**Finger-tracking glove, right hand**

**Who needs it and why**
- Research and teaching labs that show a user's hand in virtual reality.
- Cameras lose fingers that are hidden behind the hand. These users want a worn device that reports how far each finger is curled.
- It only senses; it need not push back on the fingers.

**What it must do**
- Give one reading for each of the five fingers, from a flat hand to a full fist, in at least 200 steps.
- Follow curl only: spreading the fingers should not change a reading.
- Ask no more than 3 N of any finger.
- Let the wrist bend 50° toward the palm without anything pulling tight.

**Fit and mass**
- Hand size S, with fingertips 21, 16, 16, 15 and 13.6 mm across, thumb to little finger.
- No more than 180 g in all, for sessions of an hour.

**Power and data**
- 5 V from the host computer, 0.2 W at most.
- The labs' USB leads end in a mini-B plug.
- Users trip on these leads. A 10 N tug from any side must neither break nor unseat anything on the glove.
- Static discharge at the socket: IEC 61000-4-2, 8 kV by contact.

**Surroundings and upkeep**
- Indoors, dry, 10 to 35 °C.
- A failed finger sensor is replaced on the bench without scrapping the glove.

**Volume, cost and maker**
- 10 gloves a year.
- Bought parts and material: 70 euros a glove. No money for tooling.
- The maker is a small workshop for 3D prints and circuit boards. It has no moulding machine, and one person assembles each glove by hand.

## Design

**What a curling finger offers to measure**

A full fist turns a finger's three joints by about 240° in all. A line along the back of the finger runs some 13 mm from the joint centres, so it is drawn out by 4.2 rad × 13 = 55 mm. That one length adds up the whole curl, which is the single value wanted.

A bend sensor along each finger would also read it, but five of them would take much of the 70 euros. A sensor at every joint means fourteen sensors and their wiring. A string that turns a common 16 mm potentiometer is the cheap way, so each finger gets a string, a sprung spool and a potentiometer.

**Five reels on a hand 82 mm wide**

A reel with its holder is 30 mm long along its shaft, and the shaft has to lie across the finger. Four side by side need 120 mm, and the back of the hand has 82.

Moving the reels to the forearm would free the hand, but the strings would then cross the wrist. At 20 mm from its centre, a 60° bend draws 21 mm, over a third of a fist. The reels therefore stay on the hand, staggered: middle and little side by side at the rear, ring forward over the knuckle, index on the thumb-side edge, thumb on its own bone. The little reel's cover stands only 2.5 mm from the middle holder.

The base is a bought knitted work glove. All five reels are alike, and only the direction of the cover's string opening differs.

**Spool and spring**

The string is 0.8 mm braid in a groove of 12.7 mm radius, so it winds at 13.1. The potentiometer turns 300°, or 5.24 rad, which gives 68 mm of string against the 55 needed. The spool sits straight on the shaft, since a 10-bit converter already divides 300° into about 1,000 steps. The thumb moves least: its two joints turn by about 130° and draw some 2.27 × 13 = 30 mm, which is still over 400 steps.

The string pulls about 4 mm in front of the potentiometer's bush with some 1.5 N. The bush carries that alone, so there is no second shaft or bearing to weigh on the hand.

The return spring is a flat spiral strip, 3 by 0.15 mm, giving 0.81 N mm per radian. Two turns of preload give 12.6 × 0.81 = 10.2 N mm at rest, and 14.4 at the far stop. The stress there is 6 × 14.4 / (3 × 0.15²) = 1,280 MPa, which calls for hard spring steel. The potentiometer must be a lightly oiled one with under 5 N mm of friction, or too little is left to draw in slack.

**Winding the spring without a winding tool**

The spring sits in a printed cup, the tensioner, which also holds the potentiometer's nut captive. Coiling the spring into the cup gives the first turn. For the second, the potentiometer is backed off by one turn before the spring is hooked in, and is then screwed home. Six slots for the hook set the preload within 30°, about 0.4 N mm.

The cover snaps over the tensioner's rim and turns in 20° clicks to aim its opening. Its gap to the spool is 0.4 mm, half the string's thickness, so a slack string can't wedge there.

**Getting the strings over the knuckles**

Nine glued guides and five fingertip caps lead the strings. The guides are closed eyes with round lips, because the strings arrive from changing sides.

The index reel, on the edge of the hand, is the difficult one. Its string goes through a duct in the holder, high over the knuckle, so that bending has a proper lever arm. This costs friction: in a fist the string bends by 300° in all. At a friction coefficient of 0.2 the finger pulls (13.5 + 5) / 13.1 × e^(0.2 × 5.24), about 4 N.

**Printed pieces**

One glove has 35 printed pieces in ten shapes, or 350 pieces a year. With no tooling money, filament printing is the cheapest process. PLA is cheap and stiff, and 35 °C is well below where it softens.

Printing shapes the pieces. Most overhangs rise at 45°, snaps bend along their layers rather than across them, and only the tensioner's bush hole is drilled to size.

**Board, leads and the tug on the cable**

A ready-made controller board has enough analogue inputs, but not a 5 V and a ground pin beside each. I lay out a board of 44 by 18 mm with five three-way headers. Each 10 kΩ potentiometer draws 0.5 mA, and the whole takes 35 mA. A clamp array behind the mini-B socket is there to take static discharge.

At each reel a small adapter board joins the potentiometer's legs, 5 mm apart, to a 2 mm header. The potentiometer is a dual-gang one, although only one gang is read. The second wafer gives the holder a longer seat and something to snap behind, and its legs anchor the adapter board.

Mounting the controller on the soft cuff would let each tug drag the knit and the reels. It snaps into a printed clip on a hook-and-loop strap instead, so a tug goes into the forearm. Drawn to 5 N, the strap slips along the arm at about 2π × 5 × 0.5 = 16 N. The board then no longer follows the hand, so the leads arch high to leave slack for the wrist.

**Assembly and repair**

1. Solder adapter boards to potentiometers, build and wind the reels, snap them into their holders and plug in their leads.
2. With the glove on a hand form, glue on caps, guides and holders.
3. Snap the board into its clip, push on the leads' other plugs and thread the strap.
4. Put the glove on and close the strap.
5. Thread the strings, tie them taut with the hand flat and calibrate with a fist.

For repair, the string is untied, the lead unplugged and the reel pushed out of its holder from behind. An estimated 17 N does it. The little reel comes out with the glove off and the knit folded.

**Check against the brief**

The model doesn't yet have the changes called for below: it still lacks the firm eyes above the knuckles, the rollers, the little finger's second guide and the glue on the plugs, and still has the ring finger's reel forward over the knuckle.

- Flat hand to fist: met on four fingers, 68 mm of string for 55, but not shown on the ring finger. Its reel sits ahead of its knuckle, so its string draws more, an estimated 64, which is too close to the limit for a guess. Moving that reel, as called for below, must shorten the draw; by how much has to be worked out.
- 200 steps: met in converter counts, with over 400 on the thumb and more on the fingers. String friction will blur some of them, which is to be tested.
- Curl only: missed, and most of all on the index finger. Its reel sits on the hand's edge, so spreading moves that string about as much as bending the knuckle does. Before release, the strings of the four fingers must each leave the hand through a firm eye straight above the knuckle, on the axis about which the finger spreads. The ring finger's reel stands on its finger's axis and must move; whether there is room for it behind the knuckle has to be worked out.
- 3 N a finger: missed on the index finger, at about 4 N. The ring finger comes to about 3 at the same friction and the others to less; to be tested. Before release, rollers must take all but 150° of the bends in the index and ring strings, those at the new eyes included: (14.4 + 5) / 13.1 × e^(0.2 × 2.62) = 2.5 N, before the rollers' own drag. That drag, and the bends that the eyes add on the middle and little fingers, have to be worked out.
- Wrist 50°: to be tested. I estimate that the tightest leads come taut just past 60°.
- Fingertips: met. The caps squeeze the knit by 0.4 mm a side at the stated sizes; the thumb's leaves 24.4 − 2 × (0.9 + 0.8) = 21 mm.
- 180 g: met by estimate, at 150 g. The new eyes and rollers must fit in the other 30.
- 5 V and 0.2 W: met, 5 × 0.035 = 0.175 W.
- Mini-B lead: met by the board's mini-B socket.
- 10 N tug: to be tested. The strap holds 16 N, but the clip's stress across its layers is estimated at 20 MPa, against about 25 that the print bears. Whether the clip's 0.6 mm barb keeps the board seated must be worked out as well.
- Static discharge: to be tested.
- 10 to 35 °C: met by PLA, which softens only near 60 °C.
- Sensor replacement: to be tested on the snap; the glued holder stays in place.
- 70 euros: not costed, which has to be done before release. Potentiometers, printing and the bought glove serve it.

Two more weak spots remain. At full curl only the knit's friction keeps the little finger's string on top of its middle joint; a second guide must hold it just beyond that joint. The plugs have no latches and hold by their contacts alone; each needs a drop of hot glue, which can be peeled off for repair.

design.py (build123d, millimetres) builds the pieces and their assembly, and ends with product, the parts list, where each made piece names the folder of its shop programs. Its other words: bodies: what moves as one, the first standing still; joins: how the copies of a body hold; joints: a tree, each at 0 in the pose drawn; after: joints that move first; holds_by: the pair that keeps a setting, or hand, or load; flexible: thin and springy; couples: gears, screws, belts and cables; springs: their two ends; cables: drawn only; order: each copy with the way it comes from, and how far; show: about six seconds of the product at work; stands: false if it is held, hung or bolted down; mounted: what a wall, door or bench holds; prop: only held or worked on; in_place: wound, tied or threaded where it sits; yearly: how many are made in a year; spec: the ratings, loads, sizes and flows of such a product; turn: leaves its place by turning; drives: what moves each axis. Part 1 of 2:

FILE: design.py
"""Five-channel finger-tracking glove for the right hand.

Each finger draws a string off a sprung spool. The spool turns a potentiometer, and the board at the wrist reads all five.
Nothing is motor-driven: the wearer's fingers do the work, and a spiral spring winds each string in again.
"""
import math
from functools import cache

from build123d import *


# ---------------------------------------------------------------- the glove
# Hand frame: x toward the elbow, y toward the little finger, z out of the back of the hand.
HAND = Location((0, 0, 84), (0, 0, 40))
KNIT = 1.2  # thickness of the fabric
BED = 0.05  # hot glue under holders, guides and caps; most of it soaks into the knit
FOLD = 0.1  # where the fabric of one section tucks under the next

# Outlines across the hand: x, y from, y to, z from, z to, fullness above, fullness below, height of the widest line, skew, fullness above on the thumb's side
PALM_ROWS = [
    (-47, -15, 22, -22, -13, 2.4, 2.4, -18, 0, 2.4),
    (-44, -24, 30, -27, -3, 2.6, 2.6, -17, 0, 2.6),
    (-38, -31, 36, -29, 4, 2.8, 2.6, -16, 0, 3.2),
    (-29, -36, 40, -30, 8, 2.6, 2.6, -14, 0, 3.8),
    (-18, -38, 42, -30, 9, 2.5, 2.6, -11, 0, 4.0),
    (-6, -39, 43, -29, 10, 2.7, 2.6, -9, 0, 4.0),
    (6, -38, 42, -28, 11, 3.0, 2.6, -8, 0, 3.6),
    (18, -37, 33, -26, 14, 3.2, 2.5, -6, 0, 3.2),
    (30, -35, 23, -23, 16, 2.7, 2.4, -4, 2, 2.7),
    (41, -31, 20, -20, 19, 2.4, 2.3, -1, 5, 2.4),
    (50, -27, 23, -18, 21, 2.2, 2.2, 2, 9, 2.2),
    (59, -24, 25, -17, 23, 2.2, 2.2, 4, 13, 2.2),
    (67, -26, 27, -17, 25, 2.2, 2.2, 5, 17, 2.2),
]
HEM_W, HEM_PROUD = 4, 0.8
SEAM_ROW, SEAM_W, SEAM_PROUD = 10, 2, 0.6  # the seam round the wrist, where the cuff begins
THENAR_AT, THENAR_R = (32, -15, -7), 16  # the ball of the thumb
FLAT_SIZE, FLAT_SLOPE = (40, 31), 20  # the fabric is pressed flat under each holder
# The knit rises to each holder's sole and is glued to it over this patch: its corners (x, z) in the reel's frame, and the way from it into the hand
PATCHES = {
    "thumb": ([(-15, -12), (8, -12), (21, -8), (21, 8), (-15, 8)], (0, -12, 1)),
    "index": ([(-12, -9), (14, -9), (20, -3), (20, 8), (-10, 8)], (3, -14, 2)),
    "middle": ([(-16, -13), (21, -13), (21, 8), (-16, 8)], (0, -8, 0)),
    "ring": ([(-9, -11), (6, -11), (11, -6), (11, 8), (-9, 8)], (4, -12, 0)),
    "little": ([(-16, -8), (0, -8), (18, 1), (18, 8), (-16, 8)], (-4, -13, 7)),
}
PATCH_ROUND = 3

# Fingers: the knuckle, its (heading, pitch, roll), and for each section its length, the radius at its joint, its bend and that joint's range
# Every finger opens until it lies straight and level with the hand.
FINGERS = {
    "thumb": ((7, -38, -28), (186, 20, -60), [(35, 12, 0, (-15, 40)), (33, 11.8, 0, (-15, 60))]),
    "index": ((-29, -21.5, -15), (184, 28, 7), [(31, 10.6, 0, (-28, 65)), (22, 9.7, 33, (-33, 65)), (25, 9.3, 0, (-10, 50))]),
    "middle": ((-36.5, 2, -16), (186, 36, 7), [(35, 9.7, 0, (-36, 65)), (24, 9.4, 33, (-33, 65)), (25, 9.3, 0, (-10, 50))]),
    "ring": ((-36.5, 21.5, -17), (181, 29, 2), [(31, 9.4, 0, (-29, 65)), (24, 8.8, 39, (-39, 60)), (25, 8.8, 0, (-10, 50))]),
    "little": ((-24, 39, -17), (172, 24, -7), [(30, 8.3, 0, (-25, 65)), (18, 8.1, 40, (-40, 60)), (21, 8.1, 0, (-10, 50))]),
}
SECTION_NAMES = {finger: ("root", "tip") if finger == "thumb" else ("root", "centre", "tip") for finger in FINGERS}

FOREARM_ROWS = [(54, -21, 20, -14, 19), (72, -20, 31, -14, 25), (92, -16, 39, -13, 33), (112, -12, 46, -12, 39), (132, -9, 54, -12, 44), (150, -5, 62, -12, 48)]
FOREARM_ROUND = 6

# ---------------------------------------------------------------- caps and guides
# Inside the squeezed knit the caps take fingertips 21, 16, 16, 15 and 13.6 across, those of a size S hand
CAPS = {"thumb": (24.4, 26, 8), "index": (19.4, 21, 6), "middle": (19.4, 21, 6), "ring": (18.4, 21, 5.5), "little": (17, 17, 5)}  # diameter, length, end radius
CAP_WALL, CAP_COLLAR = 0.9, 4  # the knit narrows over the collar to enter the cap
CAP_GRIP = 0.4  # a cap is glued to the knit, so it keeps its depth and roll on any finger and with the glove off; it squeezes the knit by this much
CAP_ROLL = {"thumb": 15, "index": 16, "middle": 16, "ring": 28, "little": 0}  # of the eye about the finger
EYE_D, EYE_HOLE, EYE_L, EYE_RISE, EYE_BLEND = 5.6, 2.6, 4, 2.4, 2
GUIDE_D, GUIDE_L, GUIDE_RISE = 6.4, 5.6, 3.2
# A guide is a closed eye, threaded before the string is tied. Its bell runs out in a round lip, so the string meets no edge from whatever side it comes
GUIDE_THROAT, GUIDE_MOUTH, GUIDE_LIP, GUIDE_EDGE = 2.4, 3.6, 1, 0.4
GUIDE_SEAT, GUIDE_SPAN, GUIDE_FOOT, GUIDE_BLEND = 9.5, 12, 1.2, 2.5
# Guides: finger, section, distance from its joint, roll about the finger
GUIDES = [
    ("thumb", 0, 7, 5), ("thumb", 0, 24, 10),
    ("index", 0, 19, -35), ("index", 1, 3.5, 0),
    ("middle", 0, 25, 0), ("middle", 1, 10, 0),
    ("ring", 0, 24, 0), ("ring", 1, 3.5, 0),
    ("little", 0, 26.5, 0),  # the one guide stands at the middle joint and, like the cap's eye, on the finger's crown: nothing draws the string to a flank
]
LEAD_IN = 0.4

# ---------------------------------------------------------------- the reels
# Reel frame: z along the shaft from the potentiometer's mounting face, y away from the fabric, x toward the wrist.
# Seen from the spool's face, a finger that curls turns the spool anticlockwise
# Reels: origin, (heading, pitch, roll), and the angle of the cover's string hole
REELS = {
    "thumb": ((24.5, -51.5, 7), (22, -29, 149), 190),
    "index": ((-23.5, -51.5, -3.5), (-3, -21, 165), 100),
    "middle": ((-0.5, 3, 27), (-3, -10, 83), 186),
    "ring": ((-47, 13.5, 16.5), (-12, -35, 92), 105),
    "little": ((2, 35.5, 21), (0, -8, 83), 195),  # its cover stands 2.5 from the middle holder; off the hand the knit folds between the two, and the reel comes out forward
}
SLIT_BEHIND_HOLE = 100  # angle from the shaft's slit to the string hole, with the fingers half curled
REEL_WOUND = 95  # how far each shaft has then turned from its rest stop; it is set when the string is tied, and taken alike for all

# 16 mm dual-gang potentiometer: M7 x 0.75 bush, 6 mm split shaft with 18 splines
POT_D, POT_CAN_D, POT_DEPTH, POT_TURN = 16.9, 16.2, 9.5, 300
POT_PLATE_D, POT_PLATE_T = 15, 2
BUSH_D, BUSH_PITCH, BUSH_L = 7, 0.75, 6.5
SHAFT_D, SHAFT_END, SLIT_W, SLIT_L, SPLINES = 6, 15, 1, 7, 18
LUG_R, LUG_SIZE = 7.8, (2.8, 1.2, 2)
WAFER_T, TONGUE_W, TONGUE_END = 1.2, 15, 12.5
WAFER_Z = (-POT_PLATE_T - WAFER_T, -POT_DEPTH)  # backs of the front and the rear wafer
RIVET_X, RIVET_D, RIVET_HOLE, TAG_W = 9.8, 2.6, 1, 3
LEG_PITCH, LEG_W, LEG_T, LEG_END = 5, 1, 0.5, 16.5
LEG_ROWS = (WAFER_Z[0] - LEG_T, WAFER_Z[1] + WAFER_T)  # backs of the legs of the front and the rear gang
LEG_CLIPPED = 14.7  # the two legs under the plug are clipped after soldering
TAB_ANGLES, TAB_R, TAB_SIZE = (70, 110, 250, 290), 7.3, (1.4, 2)
NUT_AF, NUT_T = 10, 2

# Tensioner
DISH_BACK_R, RIM_R, RIM_Z, RIM_T, RIM_W = 10.9, 30.5 / 2, 5.4, 0.8, 1
DISH_BACK_T = RIM_Z - (RIM_R - DISH_BACK_R)  # the back rises to the rim at 45 degrees, like the barbs that bear on it
CUP_R, CUP_WALL, CUP_FLOOR, CUP_TOP = 10.8, 1.6, 7.2, 10.6
TROUGH_R, TROUGH_Z, LUG_GROOVE_IN, LUG_GROOVE_DEEP = RIM_R - RIM_W, 3.6, 6.7, 2.4
NUT_SEAT, NUT_PLAY, BUSH_HOLE = 3.4, 0.3, 7.1  # the hole is drilled to size, and centres the tensioner on the bush within 0.05
SPRING_SLOTS, SPRING_SLOT = 6, 1

# Spiral spring as in a badge reel, 0.81 N mm a radian. It is bought with both ends annealed and formed, and is neither cut nor bent here
# Every bend has an inside radius of four thicknesses. The inner turn closes on the shaft, so tongue and hook bear only the strip's pull, 4.7 and 1.6 N at most.
# Free, it has 3.25 turns and is wider than its cup. Coiled into the cup it has 4.25: that is the first turn of its preload.
# The bush's right-hand thread winds the second: it goes in while the tensioner stands one turn short of tight, and tightening draws the hook round
# against the shaft's rest stop. The nearest of the slots sets this within 30 degrees, wherever the thread comes tight; another slot resets it.
# It then gives 10.2 +/- 0.4 N mm at rest and 14.4 at the far stop (1280 MPa), against 5 of friction in the lightly oiled potentiometer.
SPRING_T, SPRING_W, SPRING_TURNS, SPRING_IN, SPRING_HOOK = 0.15, 3, 5.5, 3.4, 2
SPRING_BEND = 4 * SPRING_T
HOOK_AT = CUP_R - CUP_WALL + SPRING_BEND  # centre of the hook's bend, and of the round nose of the wall that it lies on
HOOK_FLAT = HOOK_AT + SPRING_BEND
SPRING_TONGUE, TONGUE_OFF, TONGUE_SLANT = 5.5, 0.2, 5  # it lies slantwise through the slit, under both feet of the spool's bar
SPRING_Z = SHAFT_END - SLIT_L

# Spool: the string lies on a circle of 26.2, which gives 68 mm in 300 degrees
# Its bar's feet stop on the spring's tongue, and that on the floor of the slit. It then clears tensioner and cover by 0.8 or more along the shaft, whose length strays by 0.5.
SPOOL_R, SPOOL_FACE_R, SPOOL_BACK, SPOOL_HOLLOW_R, SPOOL_WEB, SPOOL_SHOULDER = 14.5, 12.8, 7.2, 11.2, 11.6, 12.2
GROOVE_R, GROOVE_Z, GROOVE_W = 12.7, 10.2, 1.2
SPOOL_BORE, BAR_W, BAR_FOOT, FEET_APART = 6.2, 0.9, 0.7, 2
RIBS, RIB_W, RIB_BORE = 3, 0.4, 5.92  # crush ribs centre it on the splines and let go at 45 N or less; a loose print is still driven by its bar and kept in by the cover's lip
KNOT_HOLE, KNOT_R, KNOT_ANGLE, KNOT_NOTCH = 1.5, 12.8, 130, (3, 0.8)
STRING_D, KNOT_D = 0.8, 1.9  # a hard polyester braid, wiped with silicone: twice as thick as the gap round the spool

# Cover
COVER_R, COVER_BACK, COVER_EDGE, COVER_ROUND, COVER_BLEND, LIP_T = 16.5, 4, 1.6, 0.6, 2, 1.6
GUARD = 1  # the lip stands this far before the spool's face, twice the shaft's stray: a holder that leans over meets the cover, and the spool still turns
SPOOL_PLAY, RIM_PLAY = 0.4, 0.35  # with bush, pips and shaft all off centre, the gap round the spool stays within 0.23 to 0.57
RIM_CONE = 0.4  # the barbs draw the cover down on this cone of the rim, which centres it; RIM_PLAY is only room to go oval
BARB, BARB_ARC, BARB_ANGLES = 0.4, 30, (90, 270)  # the cover goes oval to pass the rim
PIP, PIP_D, PIP_PLAY, DETENTS = 0.3, 1.4, 0.05, 18  # two pips click round notches in the rim: 200 N mm or more against 50 from the string
PIP_AT = RIM_R - PIP + PIP_D / 2
EXIT_THROAT, EXIT_MOUTH = 2.8, 3.8
SLOT_ANGLE, SLOT_ARC = 80, 10  # the index cover's hole faces away from the finger and stays empty: that string leaves slantwise by a slot this far on

# Holder
HOLDER_BACK, RING_FRONT, BASE_FRONT = -13.9, -5.5, 9.1
RING_R, RING_BORE, AXIS_HEIGHT = 11.3, 17.1, 17
BASE_NOSE, BASE_TAIL, BASE_TOP, BASE_ROUND = -17, 22, -9.5, 3
SHOULDER, STEP_X = (-10, -5), 16
TUNNEL_AT, TUNNEL = (-13.3, -14.4), (4.6, 2.2)
CHANNEL_TIP, CHANNEL_WALL, CHANNEL_SLIT, WIRE_NOTCH = 10, 1.2, 1.2, (-10.9, -7.5)
NUB_ANGLES, NUB_D = (70, 110), 2
LEDGE, LEDGE_ANGLE, LEDGE_ARC = 0.6, 150, 80
# Both wafers lie in a cradle, whose lip reaches into the groove in the tensioner's back: a seat 11 long takes knocks and the string's pull, and the catch takes none
CRADLE_X, CRADLE_TOP, CRADLE_T, CRADLE_END, CRADLE_PLAY = (-7, 5), -5.8, 1.2, 2, 0.2
# One jaw snaps over the rear wafer and bears on the can. It is ramped both ways: about 10 N push a reel in, and 17 N on its back push it out
JAW_GRIP, JAW_ANGLE, JAW_ARC, JAW_BACK, JAW_LAND, JAW_LEAD = 0.04, 70, 35, 0.45, 0.7, 1.2
# The ring is whole under the legs, where the potentiometer's tongue bears on it when the string pulls or the cover is turned.
RING_SPLIT, SPLIT_ANGLE = 0.5, 205
DUCT_AT, DUCT_ROLL = (BASE_NOSE, -11.7, -10.8), 62  # its mouth, and how far it is rolled from y toward the spool
DUCT_D, DUCT_LIP, DUCT_ELBOW, DUCT_ARC, DUCT_LEAD = 2.4, 0.8, 2.4, 100, 8
SCOOP_PLAY, SCOOP_OPEN, TONGUE_PLAY = 0.5, 12, 0.2

# ---------------------------------------------------------------- board and leads
# Board frame: x along the board toward the thumb, y up, z out of its pin side. It has the outline of a Nano, but a pinout of its own:
# where the five plugs sit, a stock Nano has only digital pins, and could read no potentiometer
BOARD_AT, BOARD_TURN = (99, 0, 47), (-72, -2, 90)
BOARD_L, BOARD_W, BOARD_T, ROW_Y = 44, 18, 1.6, 7.62
CORNER_HOLE, CORNER_X, CORNER_Y = 1.2, 20.4, 7.4
USB_X, USB_PEG_Y, USB_PEG_HOLE = -17.2, 2.2, 1  # mini-B socket on the far side
ISP_X = 19.25  # the 2 x 3 programming header on the far side
LIGHT_AT = (-11.45, -2.7)  # the power light on the far side
HEADER_PITCH, HEADER_PINS, HEADER_PIN, HEADER_OUT, HEADER_HOLE, PIN_TAIL = 2.54, 15, 0.64, 6, 1, 3
# Plugs and their headers have three ways at 2 mm pitch
PLUG_PITCH, PLUG_PIN, PLUG_PIN_OUT, PLUG_PIN_HOLE = 2, 0.5, 4, 0.8
PLUG_W, PLUG_T, PLUG_L, PLUG_FLANGE, PLUG_FLANGE_T, CRIMP_L, RIB_FROM = 6, 4, 7.5, 7.4, 0.8, 2.5, 2.5
CONTACT_GRIP = 0.04  # the contacts are sprung this much closer than a pin is thick
PLUG_X = {"thumb": 16.5, "index": 8.9, "middle": 1.3, "ring": -8.9, "little": -16.5}  # along the board's lower edge
ADAPTER_W, ADAPTER_T, LEG_HOLE = POT_DEPTH - POT_PLATE_T, 1, 1.2
ADAPTER_Z, LEG_ROW = (sum(LEG_ROWS) + LEG_T) / 2, (LEG_ROWS[0] - LEG_ROWS[1]) / 2
POT_PLUG_Y = 4
WIRE_D = 1.3
SLEEVE, WIDE_SLEEVE, SLEEVE_BORE = (4.6, 21), (6.4, 24), 3.2  # diameter, length

# Board clip, in the board's frame. It stands behind the board, keeps it off the skin and takes the pull of the host's lead
# The board's lower corners stand in two seats on a rail. It is swung upright under the hood, whose barb catches the corner over the USB socket.
CLIP_PLAY, CLIP_END_PLAY, CLIP_END_WALL, CLIP_ROUND, CLIP_SWING = 0.3, 0.2, 1.2, 1, 20
CLIP_END = BOARD_L / 2 + CLIP_END_PLAY + CLIP_END_WALL
RAIL_T, RAIL_BACK, RAIL_FRONT, TAIL_ROOM = 4.5, -4, 3.9, 2.4
SEAT_X, SEAT_H, LAND_H = 19.8, 2, 1.5
CLIP_WAY = [(0, 2.2, 0), (0, 10, 15)]  # the tilted board leaves along itself until it is out of the seats, then forward past the hood
HOOD_T, HOOD_BACK, HOOD_KNEE, HOOD_BARB, LIGHT_HOLE = 1.8, -5.2, 3.6, 0.6, 3  # its end is open for a USB mini-B plug
SADDLE_Y, SADDLE_TILT, SADDLE_R, SADDLE_L, SADDLE_WALL = -11.5, 16, 35, 17.3, 1.2
STRAP_AT, STRAP_TUNNEL = 10.2, (11, 2)  # along the saddle; width, height
STRAP_W, STRAP_T, STRAP_TILT, STRAP_LAP_Z = 10, 1.5, 8, -40
STRAP_ROWS = [(-STRAP_W / 2, -26, 29, -49.7, 0.7, 1.85), (STRAP_W / 2, -27.5, 29, -51, 2, 1.9)]  # its inner edges, as outlines across the arm

# Each lead, from the board to its reel: a point before its sleeve, where the sleeve starts, where it points, and the points after it
# The leads arch high enough to let the wrist bend between the strap and the reels
LEADS = {
    "thumb": [(85, -24, 43), (68, -34, 54), (47, -47, 50), (43, -49, 45)],
    "index": [(81, -18, 44), (65, -28, 57), (49, -37, 55), (34, -43, 51), (24, -47, 44), (10, -52, 27)],
    "middle": [(78, -11, 45), (70, -17, 45), (50, -28, 39), (44, -29, 38), (37, -25, 37), (34, -17, 36), (33, -2, 30)],
    "ring": [(70, -2, 45), (51, -12, 60), (26, -12, 64), (15, -10, 68), (1, -6, 68), (-14, -1, 60), (-20, 8, 43)],
    "little": [(69, 5, 46), (58, 5, 49), (36, 13, 51), (30, 19, 47)],
}

# Where each taut string bends on its way from the groove to the first guide, in the frame of its exit
# The index string bends most, by 225 degrees in all as drawn and 300 in a fist: at a friction of 0.2 its finger then pulls 3.9 N, and the slack is drawn in with 0.18 N or more
STRING_WAYS = {
    "thumb": [(15, -0.3, 10.1)],
    "index": [(15.8, -1.6, 9.3), (17.4, 0.2, 8.6)],
    "middle": [(15, -0.3, 10.1), (46, 14.2, 5.8)],
    "ring": [(15, -0.9, 10.1), (17.3, 1.6, 9.8), (15.6, 7.4, 7.7), (11.5, 12.7, 5.4)],
    "little": [(15.2, -0.2, 9.8), (41, 5.7, 0)],
}
DUCT_WAY = [(2.7, 1.4, 0.1), (1.3, 0.5, 0.3)]  # where the index string then bends in its holder's duct, in the duct's frame
# The untrimmed end of each string, from its knot on, in the cap's frame
TAILS = {
    "thumb": [(3, 21, 7), (5, 24, 6), (6, 25, 1), (3, 25, -5)],
    "index": [(-3, 17, -4), (-7, 17, -11), (-8, 14, -15)],
    "middle": [(-3, 17, -2), (-1, 19, -5), (3, 17, -4), (6, 15, -1)],
    "ring": [(1, 16, 5), (3, 15, 9)],
    "little": [(2, 15, 4), (4, 14, 4)],
}
# Loops of spare string at the first guide, in the hand frame; they are drawn apart from the taut strings and carry no load
SPARE_LOOPS = {
    "ring": [(-55, 25, -3), (-58, 27, 9), (-61, 28, 18), (-61, 28, 25), (-58, 24, 30), (-58, 18, 31), (-61, 12, 30), (-63, 8, 27)],
    "little": [(-43, 47, -9), (-50, 49, -9), (-64, 48, -12), (-77, 46, -15), (-82, 43, -16), (-78, 41, -16), (-68, 42, -15), (-53, 44, -12)],
}

ON_FLOOR = (Align.CENTER, Align.CENTER, Align.MIN)
ALONG_FINGER = Rot(Y=90) * Rot(Z=90)  # caps and guides are built along z, with the eye toward y


# ---------------------------------------------------------------- places
def aimed(point, angles):
    """A place from a point and its heading, pitch and roll."""
    heading, pitch, roll = angles
    return Pos(point) * Rot(Z=heading) * Rot(Y=pitch) * Rot(X=roll)


def tip_of(finger):
    return len(FINGERS[finger][2]) - 1


def section_place(finger, k):
    """The joint at the root of a finger's section k: x along the finger, z toward the nail, y the axis that it bends about."""
    knuckle, angles, sections = FINGERS[finger]
    place = HAND * aimed(knuckle, angles)
    for before, section in zip(sections[:k], sections[1:]):
        place = place * Pos(X=before[0]) * Rot(Y=section[2])
    return place


def section_radii(finger, k):
    """Radius of a section at its own joint and at its far end."""
    sections = FINGERS[finger][2]
    return sections[k][1], CAPS[finger][0] / 2 - CAP_WALL + CAP_GRIP if k == tip_of(finger) else sections[k + 1][1] - FOLD


def cap_place(finger):
    k = tip_of(finger)
    return section_place(finger, k) * Pos(X=FINGERS[finger][2][k][0] - CAPS[finger][1]) * Rot(X=CAP_ROLL[finger]) * ALONG_FINGER


def guide_place(finger, k, along, roll):
    near, far = section_radii(finger, k)
    slope = (far - near) / FINGERS[finger][2][k][0]
    bridge = max(0, (GUIDE_SPAN / 2) ** 2 / 2 * (1 / GUIDE_SEAT - 1 / near))  # on a thick finger the saddle stands on its ends
    seat = Pos(along, 0, near + slope * along + bridge + BED) * Rot(Y=-math.degrees(math.atan(slope)))
    return section_place(finger, k) * Rot(X=roll) * seat * ALONG_FINGER * Pos(Z=-GUIDE_L / 2)


def reel_place(finger):
    return HAND * aimed(*REELS[finger][:2])


def cover_place(finger):
    return reel_place(finger) * Rot(Z=REELS[finger][2])


def exit_place(finger):
    """x points to where the string leaves the cover."""
    return cover_place(finger) * Rot(Z=SLOT_ANGLE if finger == "index" else 0)


def shaft_place(finger):
    return exit_place(finger) * Rot(Z=-SLIT_BEHIND_HOLE)


def adapter_place(finger):
    """x away from the fabric, y toward the spool, z along the legs."""
    return reel_place(finger) * Pos(TONGUE_END, 0, ADAPTER_Z) * Rot(Y=90) * Rot(Z=90)


def pot_header_place(finger):
    return adapter_place(finger) * Pos(POT_PLUG_Y, 0, ADAPTER_T)


def pot_plug_place(finger):
    return pot_header_place(finger) * Pos(Z=PLUG_PITCH)


BOARD = HAND * aimed(BOARD_AT, BOARD_TURN) * Pos(Z=-BOARD_T)
SADDLE = Pos(-CLIP_END / 2, SADDLE_Y) * Rot(X=SADDLE_TILT)  # in the clip, on the crown of its sole: y away from the skin, z toward the hand
STRAP = BOARD * SADDLE * Pos(Z=-STRAP_AT) * Rot(X=-90 - STRAP_TILT) * Rot(Z=90)  # x toward the elbow, z away from the skin
DUCT = Pos(DUCT_AT) * Rot(X=DUCT_ROLL)  # in the holder: x into the nose, and the elbow turns toward y
ELBOW = DUCT * Pos(DUCT_LIP, DUCT_ELBOW)


def socket_place(finger):
    return BOARD * Pos(PLUG_X[finger], -ROW_Y, BOARD_T)


def board_plug_place(finger):
    return socket_place(finger) * Pos(Z=PLUG_PITCH)


def sleeve_place(finger):
    start, toward = (Vector(point) for point in LEADS[finger][1:3])
    return HAND * Plane(start, z_dir=toward - start).location


# ---------------------------------------------------------------- glove and wearer
def outline(x, y0, y1, z0, z1, above=2.2, below=2.2, mid=None, skew=0, ridge=2.2):
    """A closed outline across the hand at x; a fullness of 2 is an ellipse."""
    mid = (z0 + z1) / 2 if mid is None else mid
    points = []
    for step in range(24):
        c, s = math.cos(step * math.pi / 12), math.sin(step * math.pi / 12)
        power, high = (above if c >= 0 else ridge, z1 - mid) if s >= 0 else (below, mid - z0)
        reach = (abs(c) ** power + abs(s) ** power) ** (-1 / power)
        y = (y0 + y1) / 2 + (y1 - y0) / 2 * c * reach
        points.append(Vector(x - y * math.tan(math.radians(skew)), y, mid + high * s * reach))
    return Face(Wire([Edge.make_spline(points, periodic=True, parameters=list(range(25)))]))


def moved_row(row, along, out):
    x, y0, y1, z0, z1, *rest = row
    return (x + along, y0 - out, y1 + out, z0 - out, z1 + out, *rest)


def inner_rows(rows, wall):
    """The rows of the room inside a skin of that thickness, shut at the knuckles and open at the cuff."""
    inside = [moved_row(rows[0], wall, 0)]
    for a, row, b in zip(rows, rows[1:], rows[2:]):
        steps = [wall * math.hypot(1, (b[i] - a[i]) / (b[0] - a[0])) * (1 if i % 2 else -1) for i in range(1, 5)]
        inside.append((row[0], *(size + step for size, step in zip(row[1:5], steps)), *row[5:]))
    return inside + [moved_row(rows[-1], 1, -wall)]


def digit(length, near, far, inset=0, closed=False):
    """The solid of one finger section along x: a ball at its joint, then a cone or a rounded tip."""
    near, far = near - inset, far - inset
    with BuildPart() as body:
        with BuildSketch(Plane.XZ):
            with BuildLine():
                RadiusArc((-near, 0), (0, near), near)
                if closed:
                    end, corner = length - inset, far - 0.6
                    Polyline((0, near), (CAP_COLLAR, far), (end - corner, far))
                    RadiusArc((end - corner, far), (end, far - corner), corner)
                    Polyline((end, far - corner), (end, 0), (-near, 0))
                else:
                    Polyline((0, near), (length, far), (length, 0), (-near, 0))
            make_face()
        revolve(axis=Axis.X)
    return body.part


@cache
def section_solid(finger, k, inset=0):
    closed = k == tip_of(finger)
    return digit(FINGERS[finger][2][k][0] - closed * (CAP_WALL + BED), *section_radii(finger, k), inset, closed)


def make_glove_section(finger, k):
    """The knit over one bone. The glove is one bought piece; it is parted at the joints only so that it can bend"""
    sections = FINGERS[finger][2]
    radius = sections[k][1]
    skin, room = section_solid(finger, k), section_solid(finger, k, KNIT)
    following = [] if k == tip_of(finger) else [Pos(X=sections[k][0]) * Rot(Y=sections[k + 1][2]) * section_solid(finger, k + 1)]
    with BuildPart() as section:
        add(skin)
        add([room, *following], mode=Mode.SUBTRACT)
        with Locations((-radius, 0, 0)):  # open toward the palm
            Cylinder(0.6 * radius, radius, rotation=(0, 90, 0), mode=Mode.SUBTRACT)
    return section.part


def patch_solid(finger, inset):
    """The rise of the knit under one holder, in the reel's frame."""
    corners, inward = PATCHES[finger]
    with BuildPart() as patch:
        with BuildSketch(Plane.XZ.offset(AXIS_HEIGHT - LEAD_IN)) as sole:
            Polygon(*corners, align=None)
            fillet(sole.vertices(), PATCH_ROUND)
            if inset:
                offset(amount=-inset)
        extrude(amount=Vector(inward).length, dir=inward)
    return patch.part


def palm_solid(inset):
    """Palm, back and ball of the thumb, outside or inside the fabric."""
    reach = Vector(FINGERS["thumb"][0]) - Vector(THENAR_AT)
    thenar = Plane(THENAR_AT, x_dir=reach, z_dir=reach.cross(Vector(0, 0, 1))).location * digit(reach.length, THENAR_R, FINGERS["thumb"][2][0][1] - FOLD, inset)
    patches = [aimed(*REELS[finger][:2]) * patch_solid(finger, inset) for finger in REELS]
    with BuildPart() as flat:
        with BuildSketch(Plane.ZX.offset(-AXIS_HEIGHT - BED - inset)):
            with Locations(((HOLDER_BACK + SHAFT_END) / 2, (BASE_NOSE + BASE_TAIL) / 2)):
                Rectangle(FLAT_SIZE[1], FLAT_SIZE[0])
        extrude(amount=5, taper=FLAT_SLOPE - 90)
    with BuildPart() as palm:
        loft([outline(*row) for row in (inner_rows(PALM_ROWS, inset) if inset else PALM_ROWS)])
        for rise in (thenar, *patches):
            add(rise)
        for finger in REELS:
            add(aimed(*REELS[finger][:2]) * flat.part, mode=Mode.SUBTRACT)
    return palm.part


def make_glove_back():
    skin, room = palm_solid(0), palm_solid(KNIT)
    roots = [aimed(*FINGERS[finger][:2]) * section_solid(finger, 0) for finger in FINGERS]
    with BuildPart() as back:
        add(skin)
        loft([outline(*moved_row(PALM_ROWS[-1], along, HEM_PROUD * proud)) for along, proud in ((0.5 - HEM_W, 0.2), (0.5, 1))])  # the cuff's hem
        loft([outline(*moved_row(PALM_ROWS[SEAM_ROW], along, SEAM_PROUD)) for along in (-SEAM_W / 2, SEAM_W / 2)])
        for cut in (room, *roots):
            add(cut, mode=Mode.SUBTRACT)
    return back.part


def make_forearm():
    with BuildPart() as forearm:
        loft([outline(*row) for row in FOREARM_ROWS])
        fillet(forearm.faces().sort_by(Axis.X)[-1].edges(), FOREARM_ROUND)
    return forearm.part


# ---------------------------------------------------------------- printed pieces
def make_holder():
    bottom, bore, scoop = -AXIS_HEIGHT, RING_BORE / 2, COVER_R + SCOOP_PLAY
    floor, roof, wall = bottom + CHANNEL_WALL, BASE_TOP - CHANNEL_WALL, BASE_TAIL - CHANNEL_WALL
    wafer, lip, tip = POT_D / 2, POT_D / 2 + CRADLE_T, CRADLE_T / 4
    back = Plane.XY.offset(HOLDER_BACK)
    with BuildPart() as holder:
        with BuildSketch(back) as base:
            with Locations(((BASE_NOSE + BASE_TAIL) / 2, (bottom + BASE_TOP) / 2)):
                Rectangle(BASE_TAIL - BASE_NOSE, BASE_TOP - bottom)
            fillet(base.vertices().filter_by(lambda v: v.X > 0 or v.Y < BASE_TOP - 1), BASE_ROUND)
        extrude(amount=BASE_FRONT - HOLDER_BACK)
        with BuildSketch(back):  # the ring on its pedestal
            Circle(RING_R)
            Polygon((BASE_NOSE, BASE_TOP), (STEP_X, BASE_TOP), (STEP_X, BASE_TOP + 1), (RING_R, -TONGUE_W / 2 - TONGUE_PLAY), (RING_R, 0), SHOULDER, align=None)
            Circle(bore, mode=Mode.SUBTRACT)
        extrude(amount=RING_FRONT - HOLDER_BACK)
        chamfer(holder.edges().filter_by(GeomType.CIRCLE).filter_by(lambda e: abs(e.radius - bore) < 0.01), LEAD_IN)
        with BuildSketch(Plane.XZ):  # room for the tensioner and the cover
            Polygon((0, -SCOOP_PLAY), (DISH_BACK_R + SCOOP_PLAY, -SCOOP_PLAY), (scoop, COVER_BACK - SCOOP_PLAY), (scoop, BASE_FRONT), (0, BASE_FRONT), align=None)
        revolve(axis=Axis.Z, mode=Mode.SUBTRACT)
        with BuildSketch(Plane.XY.offset(-POT_DEPTH)):  # the cradle and its lip
            with Locations((sum(CRADLE_X) / 2, CRADLE_TOP)):
                Rectangle(CRADLE_X[1] - CRADLE_X[0], CRADLE_TOP + lip + LEAD_IN, align=(Align.CENTER, Align.MAX))
        extrude(amount=POT_DEPTH + CRADLE_END)
        with BuildSketch(Plane.XZ):
            Polygon((0, -POT_DEPTH), (wafer, -POT_DEPTH), (wafer, CRADLE_END - LEAD_IN), (wafer + tip, CRADLE_END), (0, CRADLE_END), align=None)
            Polygon((lip, -SCOOP_PLAY), (DISH_BACK_R + SCOOP_PLAY, -SCOOP_PLAY), (DISH_BACK_R + 2, CRADLE_END), (lip - tip, CRADLE_END), (lip, CRADLE_END - LEAD_IN), align=None)
        revolve(axis=Axis.Z, mode=Mode.SUBTRACT)
        # The potentiometer's tongue lies in a notch and keeps it from turning; its back stops on the notch's floor, the nubs and the ledge.
        with Locations((0, 0, -POT_DEPTH)):
            Box(BASE_TAIL, TONGUE_W + 2 * TONGUE_PLAY, POT_DEPTH + CRADLE_END, align=(Align.MIN, Align.CENTER, Align.MIN), mode=Mode.SUBTRACT)
        with BuildSketch(back):
            with Locations(*[Rot(Z=angle) * Pos(X=bore) for angle in NUB_ANGLES]):
                Circle(NUB_D / 2)
        extrude(amount=-POT_DEPTH - LEAD_IN - HOLDER_BACK)
        with BuildSketch(Plane.XZ.rotated((0, 0, LEDGE_ANGLE))):
            Polygon((bore + 0.2, -POT_DEPTH), (bore - LEDGE, -POT_DEPTH), (bore - LEDGE, -POT_DEPTH - LEAD_IN), (bore + 0.2, -POT_DEPTH - 2), align=None)
        revolve(axis=Axis.Z, revolution_arc=LEDGE_ARC)
        with BuildSketch(Plane.XZ.rotated((0, 0, JAW_ANGLE))):  # the jaw, on the sprung half of the ring
            edge, grip = -POT_DEPTH + WAFER_T, POT_CAN_D / 2 - JAW_GRIP
            crest = edge + JAW_BACK + JAW_LAND
            Polygon((bore + 0.2, edge - JAW_BACK), (bore + 0.2, crest + JAW_LEAD), (bore, crest + JAW_LEAD), (grip, crest), (grip, edge + JAW_BACK), (wafer, edge), align=None)
        revolve(axis=Axis.Z, revolution_arc=JAW_ARC)
        with Locations(Rot(Z=SPLIT_ANGLE) * Pos(Z=HOLDER_BACK)):
            Box(RING_R + RING_SPLIT, RING_SPLIT, RING_FRONT - HOLDER_BACK, align=(Align.MIN, Align.MAX, Align.MIN), mode=Mode.SUBTRACT)
        with BuildSketch(Plane(DUCT)):  # the duct's lip, its elbow and its lead
            Rectangle(DUCT_LIP, DUCT_D / 2 + DUCT_LIP, align=(Align.MIN, Align.MIN))
            with Locations((DUCT_LIP, DUCT_D / 2 + DUCT_LIP)):
                Circle(DUCT_LIP, mode=Mode.SUBTRACT)
        revolve(axis=Axis(DUCT * Rot(Y=90)), mode=Mode.SUBTRACT)
        with BuildSketch(Plane(ELBOW * Pos(Y=-DUCT_ELBOW) * Rot(Y=90))):
            Circle(DUCT_D / 2)
        revolve(axis=Axis(ELBOW), revolution_arc=DUCT_ARC, mode=Mode.SUBTRACT)
        with BuildSketch(Plane(ELBOW * Rot(Z=DUCT_ARC) * Pos(Y=-DUCT_ELBOW) * Rot(Y=90))):
            Circle(DUCT_D / 2)
        extrude(amount=DUCT_LEAD, mode=Mode.SUBTRACT)
        with Locations((0, bottom, COVER_BACK - 3 * SCOOP_PLAY)):
            Box(SCOOP_OPEN, 6, BASE_FRONT, align=ON_FLOOR, mode=Mode.SUBTRACT)
        with BuildSketch(back):  # strap tunnel
            with Locations(TUNNEL_AT):
                Ellipse(TUNNEL[0] / 2, TUNNEL[1] / 2)
        extrude(amount=BASE_FRONT - HOLDER_BACK, mode=Mode.SUBTRACT)
        with BuildSketch(back) as channel:  # wire channel, with a slit along it and a notch where a lead can leave
            Polygon((CHANNEL_TIP, floor), (wall, floor), (wall, roof), (STEP_X, roof), align=None)
            fillet(channel.vertices().group_by(Axis.X)[-1], BASE_ROUND - CHANNEL_WALL)
            with Locations((STEP_X, roof - 0.5)):
                Rectangle(CHANNEL_SLIT, 2 * CHANNEL_WALL, align=(Align.MIN, Align.MIN))
        extrude(amount=BASE_FRONT - HOLDER_BACK - CHANNEL_WALL, mode=Mode.SUBTRACT)
        with Locations((BASE_TAIL, (floor + roof) / 2, WIRE_NOTCH[0])):
            Box(2 * BASE_ROUND - 1, BASE_ROUND + 1, WIRE_NOTCH[1] - WIRE_NOTCH[0], align=ON_FLOOR, mode=Mode.SUBTRACT)
    return holder.part


def make_tensioner():
    rim_top, cup_in, hole = RIM_Z + RIM_T, CUP_R - CUP_WALL, BUSH_HOLE / 2
    with BuildPart() as tensioner:
        with BuildSketch(Plane.XZ):
            Polygon((hole, LEAD_IN), (hole + LEAD_IN, 0), (DISH_BACK_R, 0), (DISH_BACK_R, DISH_BACK_T), (RIM_R, RIM_Z), (RIM_R, rim_top - RIM_CONE), (RIM_R - RIM_CONE, rim_top),
                    (TROUGH_R, rim_top), (TROUGH_R - rim_top + TROUGH_Z, TROUGH_Z), (CUP_R, TROUGH_Z), (CUP_R, CUP_TOP), (cup_in, CUP_TOP), (cup_in, CUP_FLOOR), (hole, CUP_FLOOR), align=None)
        revolve(axis=Axis.Z)
        with BuildSketch(Plane.XY.offset(NUT_SEAT)):  # pocket for the M7 x 0.75 panel nut, 10 across flats
            RegularPolygon((NUT_AF + NUT_PLAY) / 2, 6, major_radius=False)
        extrude(amount=CUP_FLOOR, mode=Mode.SUBTRACT)
        chamfer(tensioner.edges().filter_by(GeomType.LINE).filter_by_position(Axis.Z, CUP_FLOOR - 0.1, CUP_FLOOR + 0.1), LEAD_IN)
        with BuildSketch():  # the locating lug runs round in this groove while the spring is wound; later the holder's lip bears on its outer wall
            Circle(POT_D / 2 + CRADLE_T + CRADLE_PLAY)
            Circle(LUG_GROOVE_IN, mode=Mode.SUBTRACT)
        extrude(amount=LUG_GROOVE_DEEP, mode=Mode.SUBTRACT)
        with BuildSketch(Plane.XY.offset(CUP_FLOOR)):  # the spring's outer end passes through one of the slots, round its nose and back on its flat
            with PolarLocations(cup_in - 1, SPRING_SLOTS):
                Rectangle(2 * CUP_WALL, SPRING_SLOT + SPRING_BEND, align=(Align.MIN, Align.MAX))
            with PolarLocations(HOOK_AT, SPRING_SLOTS):
                Circle(SPRING_BEND, mode=Mode.SUBTRACT)
            with PolarLocations(HOOK_FLAT, SPRING_SLOTS):
                Rectangle(1, CUP_R, align=(Align.MIN, Align.CENTER))
        extrude(amount=CUP_TOP, mode=Mode.SUBTRACT)
        with BuildSketch():  # notches for the cover's pips
            with PolarLocations(PIP_AT, DETENTS, start_angle=SLIT_BEHIND_HOLE + BARB_ANGLES[0]):
                Circle(PIP_D / 2 + PIP_PLAY)
        extrude(amount=rim_top, mode=Mode.SUBTRACT)
    return tensioner.part


def make_spool():
    bore, depth, front, back = SPOOL_BORE / 2, SPOOL_R - GROOVE_R, GROOVE_Z + GROOVE_W / 2, GROOVE_Z - GROOVE_W / 2
    foot = SPRING_Z + SPRING_W
    with BuildPart() as spool:
        with BuildSketch(Plane.XZ):
            Polygon((bore, SHAFT_END), (bore, SPOOL_WEB + LEAD_IN), (bore + LEAD_IN, SPOOL_WEB), (SPOOL_HOLLOW_R, SPOOL_WEB),
                    (SPOOL_HOLLOW_R, SPOOL_BACK + LEAD_IN), (SPOOL_HOLLOW_R + LEAD_IN, SPOOL_BACK), (SPOOL_R, SPOOL_BACK), (SPOOL_R, back - depth), (GROOVE_R, back), (GROOVE_R, front),
                    (SPOOL_R, front), (SPOOL_R, SPOOL_SHOULDER), (SPOOL_FACE_R, SPOOL_SHOULDER + SPOOL_R - SPOOL_FACE_R), (SPOOL_FACE_R, SHAFT_END), align=None)
        revolve(axis=Axis.Z)
        with BuildSketch(Plane.XY.offset(SPOOL_WEB + LEAD_IN)):
            with PolarLocations(RIB_BORE / 2 + RIB_W / 2, RIBS, start_angle=90):
                RegularPolygon(RIB_W, 4)
            Circle(RIB_BORE / 2, mode=Mode.SUBTRACT)
        extrude(amount=SHAFT_END - SPOOL_WEB - LEAD_IN)
        with BuildSketch(Plane.YZ):  # the bar lies in the shaft's slit and carries the torque; its two tapered feet find the slit, and are the spool's stop
            Polygon((-BAR_FOOT / 2, foot), (BAR_FOOT / 2, foot), (BAR_W / 2, SPOOL_WEB), (BAR_W / 2, SHAFT_END), (-BAR_W / 2, SHAFT_END), (-BAR_W / 2, SPOOL_WEB), align=None)
        extrude(amount=bore + LEAD_IN + 0.1, both=True)
        with Locations((0, 0, foot)):
            Box(FEET_APART, SLIT_W, SPOOL_WEB - foot, align=ON_FLOOR, mode=Mode.SUBTRACT)
        with Locations(Rot(Z=KNOT_ANGLE) * Pos(KNOT_R, 0, SPOOL_BACK)):  # the string's knot lies in the notch behind this hole, clear of the tensioner
            Box(2 * (SPOOL_R - SPOOL_HOLLOW_R), *KNOT_NOTCH, align=ON_FLOOR, mode=Mode.SUBTRACT)
            Cylinder(KNOT_HOLE / 2, GROOVE_Z - SPOOL_BACK, align=ON_FLOOR, mode=Mode.SUBTRACT)
    return spool.part

def make_cover():
    bore, lip, seat, under_lip = SPOOL_R + SPOOL_PLAY, SPOOL_FACE_R + SPOOL_PLAY, RIM_R + RIM_PLAY, SHAFT_END + GUARD - LIP_T
    front = SHAFT_END + GUARD
    cone = RIM_Z + RIM_T - RIM_CONE - RIM_PLAY  # where the cone that sits on the rim leaves the seat
    with BuildPart() as cover:
        with BuildSketch(Plane.XZ) as section:
            Polygon((seat, COVER_BACK), (COVER_R, COVER_BACK), (COVER_R, front - COVER_EDGE), (COVER_R - COVER_EDGE, front), (lip + LEAD_IN, front), (lip, front - LEAD_IN), (lip, under_lip),
                    (bore, under_lip - (bore - lip)), (bore, cone + seat - bore), (seat, cone), align=None)
            fillet(section.vertices().group_by(Axis.X)[-1].sort_by(Axis.Y)[-1], COVER_BLEND)
            fillet(section.vertices().group_by(Axis.Y)[0].sort_by(Axis.X)[-1], COVER_ROUND)
        revolve(axis=Axis.Z)
        for angle in BARB_ANGLES:  # they snap behind the tensioner's rim, and the cover can still be turned to take up the string
            with BuildSketch(Plane.XZ.rotated((0, 0, angle - BARB_ARC / 2))):
                Polygon((seat, COVER_BACK), (seat + 0.2, COVER_BACK), (seat + 0.2, RIM_Z + RIM_PLAY), (seat, RIM_Z + RIM_PLAY), (RIM_R - BARB, RIM_Z - BARB), align=None)
            revolve(axis=Axis.Z, revolution_arc=BARB_ARC)
            with Locations(Rot(Z=angle) * Pos(PIP_AT, 0, RIM_Z - BARB)):
                Cylinder(PIP_D / 2, RIM_T + 2 * BARB, align=ON_FLOOR)
        inside, outside = bore - 0.2, COVER_R + 0.1
        edge = [(inside, EXIT_MOUTH / 2), ((inside + outside) / 2, EXIT_THROAT / 2), (outside, EXIT_MOUTH / 2)]
        with BuildSketch(Plane.XZ.rotated((0, 0, SLOT_ANGLE - SLOT_ARC))):  # the string's slot and hole, rounded through the wall so that they don't chafe
            with BuildLine():
                arcs = [ThreePointArc(*[(r, GROOVE_Z + side * high) for r, high in edge]) for side in (-1, 1)]
                for end in (0, 1):
                    Line(arcs[0] @ end, arcs[1] @ end)
            make_face()
        revolve(axis=Axis.Z, revolution_arc=SLOT_ARC, mode=Mode.SUBTRACT)
        for angle, side, arc in ((0, 1, 360), (SLOT_ANGLE - SLOT_ARC, 1, 180), (SLOT_ANGLE, -1, 180)):
            hole = Plane.XZ.rotated((0, 0, angle))
            with BuildSketch(hole):
                with BuildLine():
                    lip_edge = ThreePointArc(*[(r, GROOVE_Z + side * high) for r, high in edge])
                    Polyline(lip_edge @ 1, (outside, GROOVE_Z), (inside, GROOVE_Z), lip_edge @ 0)
                make_face()
            revolve(axis=Axis((0, 0, GROOVE_Z), hole.x_dir), revolution_arc=arc, mode=Mode.SUBTRACT)
    return cover.part


def make_guide():
    with BuildPart() as guide:
        with BuildSketch() as profile:
            with Locations((0, -GUIDE_SEAT)):
                Circle(GUIDE_SEAT + GUIDE_FOOT)
            Rectangle(GUIDE_SPAN, GUIDE_SEAT, mode=Mode.INTERSECT)
            with Locations((0, GUIDE_RISE)):
                Circle(GUIDE_D / 2)
            fillet(profile.vertices().filter_by(lambda v: 1 < abs(v.X) < GUIDE_D / 2 and v.Y < GUIDE_RISE), GUIDE_BLEND)
            with Locations((0, -GUIDE_SEAT)):
                Circle(GUIDE_SEAT, mode=Mode.SUBTRACT)
        extrude(amount=GUIDE_L)
        fillet(guide.edges().filter_by(GeomType.CIRCLE).filter_by(lambda e: abs(e.radius - GUIDE_SEAT) > 0.01), GUIDE_EDGE)
        with BuildSketch(Plane.XZ.offset(-GUIDE_RISE)):
            with BuildLine():
                ThreePointArc((-GUIDE_MOUTH / 2, 0), (-GUIDE_THROAT / 2, GUIDE_L / 2), (-GUIDE_MOUTH / 2, GUIDE_L))
                Polyline((-GUIDE_MOUTH / 2, GUIDE_L), (0, GUIDE_L), (0, 0), (-GUIDE_MOUTH / 2, 0))
            make_face()
        revolve(axis=Axis((0, GUIDE_RISE, 0), (0, 0, 1)), mode=Mode.SUBTRACT)
        fillet(guide.edges().filter_by(GeomType.CIRCLE).filter_by(lambda e: abs(e.radius - GUIDE_MOUTH / 2) < 0.01), GUIDE_LIP)
    return guide.part


def cap(diameter, length, end_radius):
    r, bore, deep, cone = diameter / 2, diameter / 2 - CAP_WALL, length - CAP_WALL, 0.8 * end_radius
    with BuildPart() as thimble:
        Cylinder(r, length, align=ON_FLOOR)
        fillet(thimble.edges().sort_by(Axis.Z)[-1], end_radius)
        with BuildSketch() as rim:  # the eye that the string is tied to, blended into the wall
            Circle(r)
            with Locations((0, r + EYE_RISE)):
                Circle(EYE_D / 2)
                Rectangle(EYE_D, EYE_RISE + CAP_WALL, align=(Align.CENTER, Align.MAX))
                Circle(EYE_HOLE / 2, mode=Mode.SUBTRACT)
            fillet(rim.vertices().filter_by(lambda v: 1 < v.Y < r), EYE_BLEND)
        extrude(amount=EYE_L)
        with BuildSketch(Plane.XZ):  # the room ends in a cone, which prints without supports
            Polygon((0, 0), (bore + 0.2, 0), (bore, 0.3), (bore, deep - cone), (bore - cone, deep), (0, deep), align=None)
        revolve(axis=Axis.Z, mode=Mode.SUBTRACT)
    return thimble.part


def make_thumb_cap():
    return cap(*CAPS["thumb"])


def make_finger_cap():
    return cap(*CAPS["index"])


def make_ring_finger_cap():
    return cap(*CAPS["ring"])


def make_little_finger_cap():
    return cap(*CAPS["little"])


def make_board_clip():
    floor, roof, front, end = -BOARD_W / 2, BOARD_W / 2 + CLIP_PLAY, BOARD_T + CLIP_PLAY, CLIP_END - CLIP_END_WALL
    land, barb, lean = BOARD_W / 2 - LAND_H, BOARD_W / 2 - HOOD_BARB, SEAT_H * math.tan(math.radians(CLIP_SWING))
    usb_end, seat, arm = Plane.ZY.offset(CLIP_END), CLIP_END - SEAT_X, (0, -SADDLE_R)
    with BuildPart() as clip:
        with BuildSketch(Plane(SADDLE)):  # the saddle follows the forearm
            with Locations(arm):
                Circle(SADDLE_R + 2 * SADDLE_WALL + STRAP_TUNNEL[1])
                Circle(SADDLE_R, mode=Mode.SUBTRACT)
            Rectangle(CLIP_END, SADDLE_R, mode=Mode.INTERSECT)
        extrude(amount=-SADDLE_L)
        chamfer(clip.edges(), LEAD_IN)
        with BuildSketch(Plane.ZY) as rail:
            with Locations((RAIL_BACK, floor - RAIL_T)):
                Rectangle(RAIL_FRONT - RAIL_BACK, RAIL_T + SEAT_H, align=(Align.MIN, Align.MIN))
            fillet(rail.vertices().group_by(Axis.Y)[0], CLIP_ROUND)
        extrude(amount=CLIP_END, both=True)
        chamfer(clip.faces().sort_by(Axis.X)[-1].edges(), LEAD_IN)
        with BuildSketch(Plane.ZY) as hood:
            Polygon((HOOD_BACK, floor), (BOARD_W, floor), (BOARD_W, roof), (HOOD_BACK + HOOD_KNEE, roof), (HOOD_BACK, roof - HOOD_KNEE), align=None)
            room = fillet(hood.vertices().filter_by(lambda v: v.X < 0 < v.Y), CLIP_ROUND)
            offset(amount=HOOD_T)
            add(room, mode=Mode.SUBTRACT)
            with Locations((front, floor)):
                Rectangle(BOARD_L, BOARD_L, align=(Align.MAX, Align.MIN), mode=Mode.INTERSECT)
        extrude(amount=CLIP_END)
        with BuildSketch(Plane(SADDLE)), Locations(arm):  # the sole runs on under the rail
            Circle(SADDLE_R)
        extrude(amount=SADDLE_L, both=True, mode=Mode.SUBTRACT)
        with BuildSketch(Plane(SADDLE).offset(-STRAP_AT)), Locations(arm):  # strap tunnel
            Circle(SADDLE_R + SADDLE_WALL + STRAP_TUNNEL[1])
            Circle(SADDLE_R + SADDLE_WALL, mode=Mode.SUBTRACT)
        extrude(amount=STRAP_TUNNEL[0] / 2, both=True, mode=Mode.SUBTRACT)
        with BuildSketch(Plane.ZY):  # the groove for the board's edge; its lip leans out, so that the board goes in tilted
            Polygon((0, floor), (front, floor), (front + lean, floor + SEAT_H), (0, floor + SEAT_H), align=None)
        extrude(amount=end, both=True, mode=Mode.SUBTRACT)
        with BuildSketch(Plane.XY.offset(-TAIL_ROOM)):  # room for the headers and their tails; the far seat rises at 45 degrees, and needs no support
            Polygon((-SEAT_X, floor), (SEAT_X, floor), (CLIP_END, floor + seat), (-SEAT_X, floor + seat), align=None)
        extrude(amount=TAIL_ROOM + RAIL_FRONT, mode=Mode.SUBTRACT)
        with BuildSketch(Plane.XZ):  # room for the plugs
            Polygon((-SEAT_X, front), (SEAT_X, front), (SEAT_X + RAIL_FRONT - front, RAIL_FRONT), (-SEAT_X, RAIL_FRONT), align=None)
        extrude(amount=BOARD_W, mode=Mode.SUBTRACT)
        with BuildSketch(usb_end):  # the land behind the board's upper corner, and the barb before it
            Polygon((0, land), (0, roof), (HOOD_BACK + HOOD_KNEE, roof), (HOOD_BACK + HOOD_KNEE - roof + land, land), align=None)
            Polygon((front, barb), (front + LEAD_IN, barb), (RAIL_FRONT, roof), (RAIL_FRONT, roof + LEAD_IN), (front + LEAD_IN, roof + HOOD_T), (front, roof + HOOD_T), align=None)
        extrude(amount=-seat)
        with BuildSketch(usb_end):  # the end wall between them
            Polygon((0, land), (front, land), (front, roof), (0, roof), align=None)
        extrude(amount=-CLIP_END_WALL)
        with BuildSketch(Plane.XY.offset(HOOD_BACK)), Locations(LIGHT_AT):
            Circle(LIGHT_HOLE / 2)
        extrude(amount=-HOOD_T, mode=Mode.SUBTRACT)
    return clip.part


# ---------------------------------------------------------------- the boards
def make_board():
    with BuildPart() as board:
        with BuildSketch():
            Rectangle(BOARD_L, BOARD_W)
            with GridLocations(2 * CORNER_X, 2 * CORNER_Y, 2, 2):
                Circle(CORNER_HOLE / 2, mode=Mode.SUBTRACT)
            with Locations((0, ROW_Y)), GridLocations(HEADER_PITCH, 0, HEADER_PINS, 1):
                Circle(HEADER_HOLE / 2, mode=Mode.SUBTRACT)
            with Locations(*[(x, -ROW_Y) for x in PLUG_X.values()]), GridLocations(PLUG_PITCH, 0, 3, 1):
                Circle(PLUG_PIN_HOLE / 2, mode=Mode.SUBTRACT)
            with Locations((ISP_X, 0)), GridLocations(HEADER_PITCH, HEADER_PITCH, 2, 3):
                Circle(HEADER_HOLE / 2, mode=Mode.SUBTRACT)
            with Locations((USB_X, 0)), GridLocations(0, 2 * USB_PEG_Y, 1, 2):
                Circle(USB_PEG_HOLE / 2, mode=Mode.SUBTRACT)
        extrude(amount=BOARD_T)
    return board.part


def make_adapter_board():
    with BuildPart() as adapter:
        with BuildSketch():
            Rectangle(TONGUE_W, ADAPTER_W)
            with GridLocations(LEG_PITCH, 2 * LEG_ROW, 3, 2):
                Circle(LEG_HOLE / 2, mode=Mode.SUBTRACT)
            with Locations((POT_PLUG_Y, 0)), GridLocations(PLUG_PITCH, 0, 3, 1):
                Circle(PLUG_PIN_HOLE / 2, mode=Mode.SUBTRACT)
        extrude(amount=ADAPTER_T)
    return adapter.part


# ---------------------------------------------------------------- bought pieces
@cache
def make_pot_case():
    bore, bush, can_front, can_back = SHAFT_D / 2 + 0.04, BUSH_D / 2, WAFER_Z[0], WAFER_Z[1] + WAFER_T
    with BuildPart() as case:
        with BuildSketch(Plane.XZ):
            Polygon((bore, BUSH_L), (bore, can_back), (POT_CAN_D / 2, can_back), (POT_CAN_D / 2, can_front), (bush, can_front), (bush, -POT_PLATE_T),
                    (POT_PLATE_D / 2, -POT_PLATE_T), (POT_PLATE_D / 2, 0), (bush, 0), (bush, BUSH_L - 0.3), (bush - 0.3, BUSH_L), align=None)
        revolve(axis=Axis.Z)
        with Locations((0, LUG_R, -1)):
            Box(LUG_SIZE[0], LUG_SIZE[1], LUG_SIZE[2] + 1, align=ON_FLOOR)
        with Locations(*[Rot(Z=angle) * Pos(TAB_R, 0, -POT_DEPTH - LEAD_IN) for angle in TAB_ANGLES]):  # the can's tabs, folded over wafers and plate
            Box(*TAB_SIZE, POT_DEPTH - 0.2, align=ON_FLOOR)
    return case.part


def make_pot_wafers():
    case = make_pot_case()
    with BuildPart() as wafers:
        with BuildSketch(*[Plane.XY.offset(z) for z in WAFER_Z]):
            Circle(POT_D / 2)
            Rectangle(TONGUE_END, TONGUE_W, align=(Align.MIN, Align.CENTER))
            Circle(SHAFT_D / 2 + 0.1, mode=Mode.SUBTRACT)
            with Locations((RIVET_X, 0)), GridLocations(0, LEG_PITCH, 1, 3):
                Circle(RIVET_D / 2, mode=Mode.SUBTRACT)
        extrude(amount=WAFER_T)
        add(case, mode=Mode.SUBTRACT)
    return wafers.part


def make_pot_legs():
    """Three straight legs on the inner face of each wafer, each on a tag with a hollow rivet."""
    with BuildPart() as legs:
        for wafer, face in zip(WAFER_Z, LEG_ROWS):
            with BuildSketch(Plane.XY.offset(face)):
                with Locations((RIVET_X, 0)), GridLocations(0, LEG_PITCH, 1, 3):
                    Circle(TAG_W / 2)
                    Rectangle(TONGUE_END - RIVET_X, TAG_W, align=(Align.MIN, Align.CENTER))
                    Rectangle(LEG_END - RIVET_X, LEG_W, align=(Align.MIN, Align.CENTER))
                with Locations((LEG_CLIPPED, LEG_PITCH)):
                    Rectangle(LEG_END - LEG_CLIPPED, TAG_W, align=(Align.MIN, Align.CENTER), mode=Mode.SUBTRACT)
            extrude(amount=LEG_T)
            with Locations((RIVET_X, 0, wafer)), GridLocations(0, LEG_PITCH, 1, 3):
                Cylinder(RIVET_D / 2, WAFER_T, align=ON_FLOOR)
        with Locations((RIVET_X, 0, -POT_DEPTH)), GridLocations(0, LEG_PITCH, 1, 3):
            Cylinder(RIVET_HOLE / 2, POT_DEPTH, align=ON_FLOOR, mode=Mode.SUBTRACT)
    return legs.part


def make_pot_shaft():
    tail = WAFER_Z[1] + WAFER_T
    with BuildPart() as shaft:
        with Locations((0, 0, tail)):
            Cylinder(SHAFT_D / 2, SHAFT_END - tail, align=ON_FLOOR)
            Cylinder(SHAFT_D / 4, 2, align=ON_FLOOR, mode=Mode.SUBTRACT)
        chamfer(shaft.edges().sort_by(Axis.Z)[-1], LEAD_IN)
        with Locations((0, 0, SHAFT_END - SLIT_L)):
            Box(2 * SHAFT_D, SLIT_W, SLIT_L, align=ON_FLOOR, mode=Mode.SUBTRACT)
            with PolarLocations(SHAFT_D / 2, SPLINES):
                Box(0.5, 0.4, SLIT_L, align=ON_FLOOR, mode=Mode.SUBTRACT)
    return shaft.part


def make_nut():
    with BuildPart() as nut:
        with BuildSketch():
            RegularPolygon(NUT_AF / 2, 6, major_radius=False)
            Circle(BUSH_D / 2, mode=Mode.SUBTRACT)
        extrude(amount=NUT_T)
    return nut.part


def make_spring():
    """A hook round the tensioner's wall, half turns of falling radius, and a tongue through the shaft's slit."""
    half, bend = SPRING_T / 2, SPRING_BEND + SPRING_T / 2
    outer, halves = HOOK_AT - bend, int(2 * SPRING_TURNS)
    ends = [outer - k * (outer - SPRING_IN) / halves for k in range(halves + 1)]
    radii = [(a + b) / 2 for a, b in zip(ends, ends[1:])]
    short = math.degrees(math.asin((bend + TONGUE_OFF) / (radii[-1] - bend)))
    arcs = [(bend, -180), *[(radius, 180) for radius in radii[:-1]], (radii[-1], 180 - short), (bend, 90 + short - TONGUE_SLANT)]
    with BuildPart() as spring:
        with BuildSketch(Plane.XY.offset(SPRING_Z)):
            with BuildLine():
                tips = []
                for side in (-half, half):
                    first = edge = Line((HOOK_AT + bend + side, SPRING_HOOK), (HOOK_AT + bend + side, 0))
                    for radius, angle in arcs:
                        edge = JernArc(edge @ 1, edge % 1, radius - side * math.copysign(1, angle), angle)
                    tips.append((first @ 0, PolarLine(edge @ 1, SPRING_TONGUE, direction=edge % 1) @ 1))
                for pair in zip(*tips):
                    Line(*pair)
            make_face()
        extrude(amount=SPRING_W)
    return spring.part


def make_header_pins(count, pitch, side, out):
    with BuildPart() as pins:
        with Locations((0, 0, -PIN_TAIL)), GridLocations(pitch, 0, count, 1):
            Box(side, side, PIN_TAIL + pitch + out, align=ON_FLOOR)
    return pins.part


def make_header_bar(count, pitch, side):
    with BuildPart() as bar:
        with BuildSketch():
            Rectangle(count * pitch, pitch)
            with GridLocations(pitch, pitch, count - 1, 2):
                Rectangle(pitch / 4, pitch / 4, rotation=45, mode=Mode.SUBTRACT)
            with GridLocations(pitch, 0, count, 1):
                Rectangle(side, side, mode=Mode.SUBTRACT)
        extrude(amount=pitch)
    return bar.part


def make_plug():
    """Crimp housing with its contacts: the pins enter at z = 0, the wires leave through the flange."""
    with BuildPart() as plug:
        Box(PLUG_W, PLUG_T, PLUG_L, align=ON_FLOOR)
        with Locations((0, 0, PLUG_L - PLUG_FLANGE_T)):
            Box(PLUG_FLANGE, PLUG_T, PLUG_FLANGE_T, align=ON_FLOOR)
        with Locations((0, -PLUG_T / 2, RIB_FROM)), GridLocations(2 * PLUG_PITCH, 0, 2, 1):  # ribs
            Box(0.8, 1, PLUG_L - RIB_FROM, align=ON_FLOOR)
        with GridLocations(PLUG_PITCH, 0, 3, 1):
            Box(PLUG_PIN + 0.2, PLUG_PIN - CONTACT_GRIP, PLUG_L - CRIMP_L, align=ON_FLOOR, mode=Mode.SUBTRACT)
            with Locations((0, PLUG_T / 2, 0)):  # windows for the contacts' latches
                Box(1.1, 1.6, 3, align=ON_FLOOR, mode=Mode.SUBTRACT)
            with Locations((0, 0, PLUG_L - CRIMP_L)):
                Cylinder(WIRE_D / 2 + 0.15, CRIMP_L, align=ON_FLOOR, mode=Mode.SUBTRACT)
    return plug.part
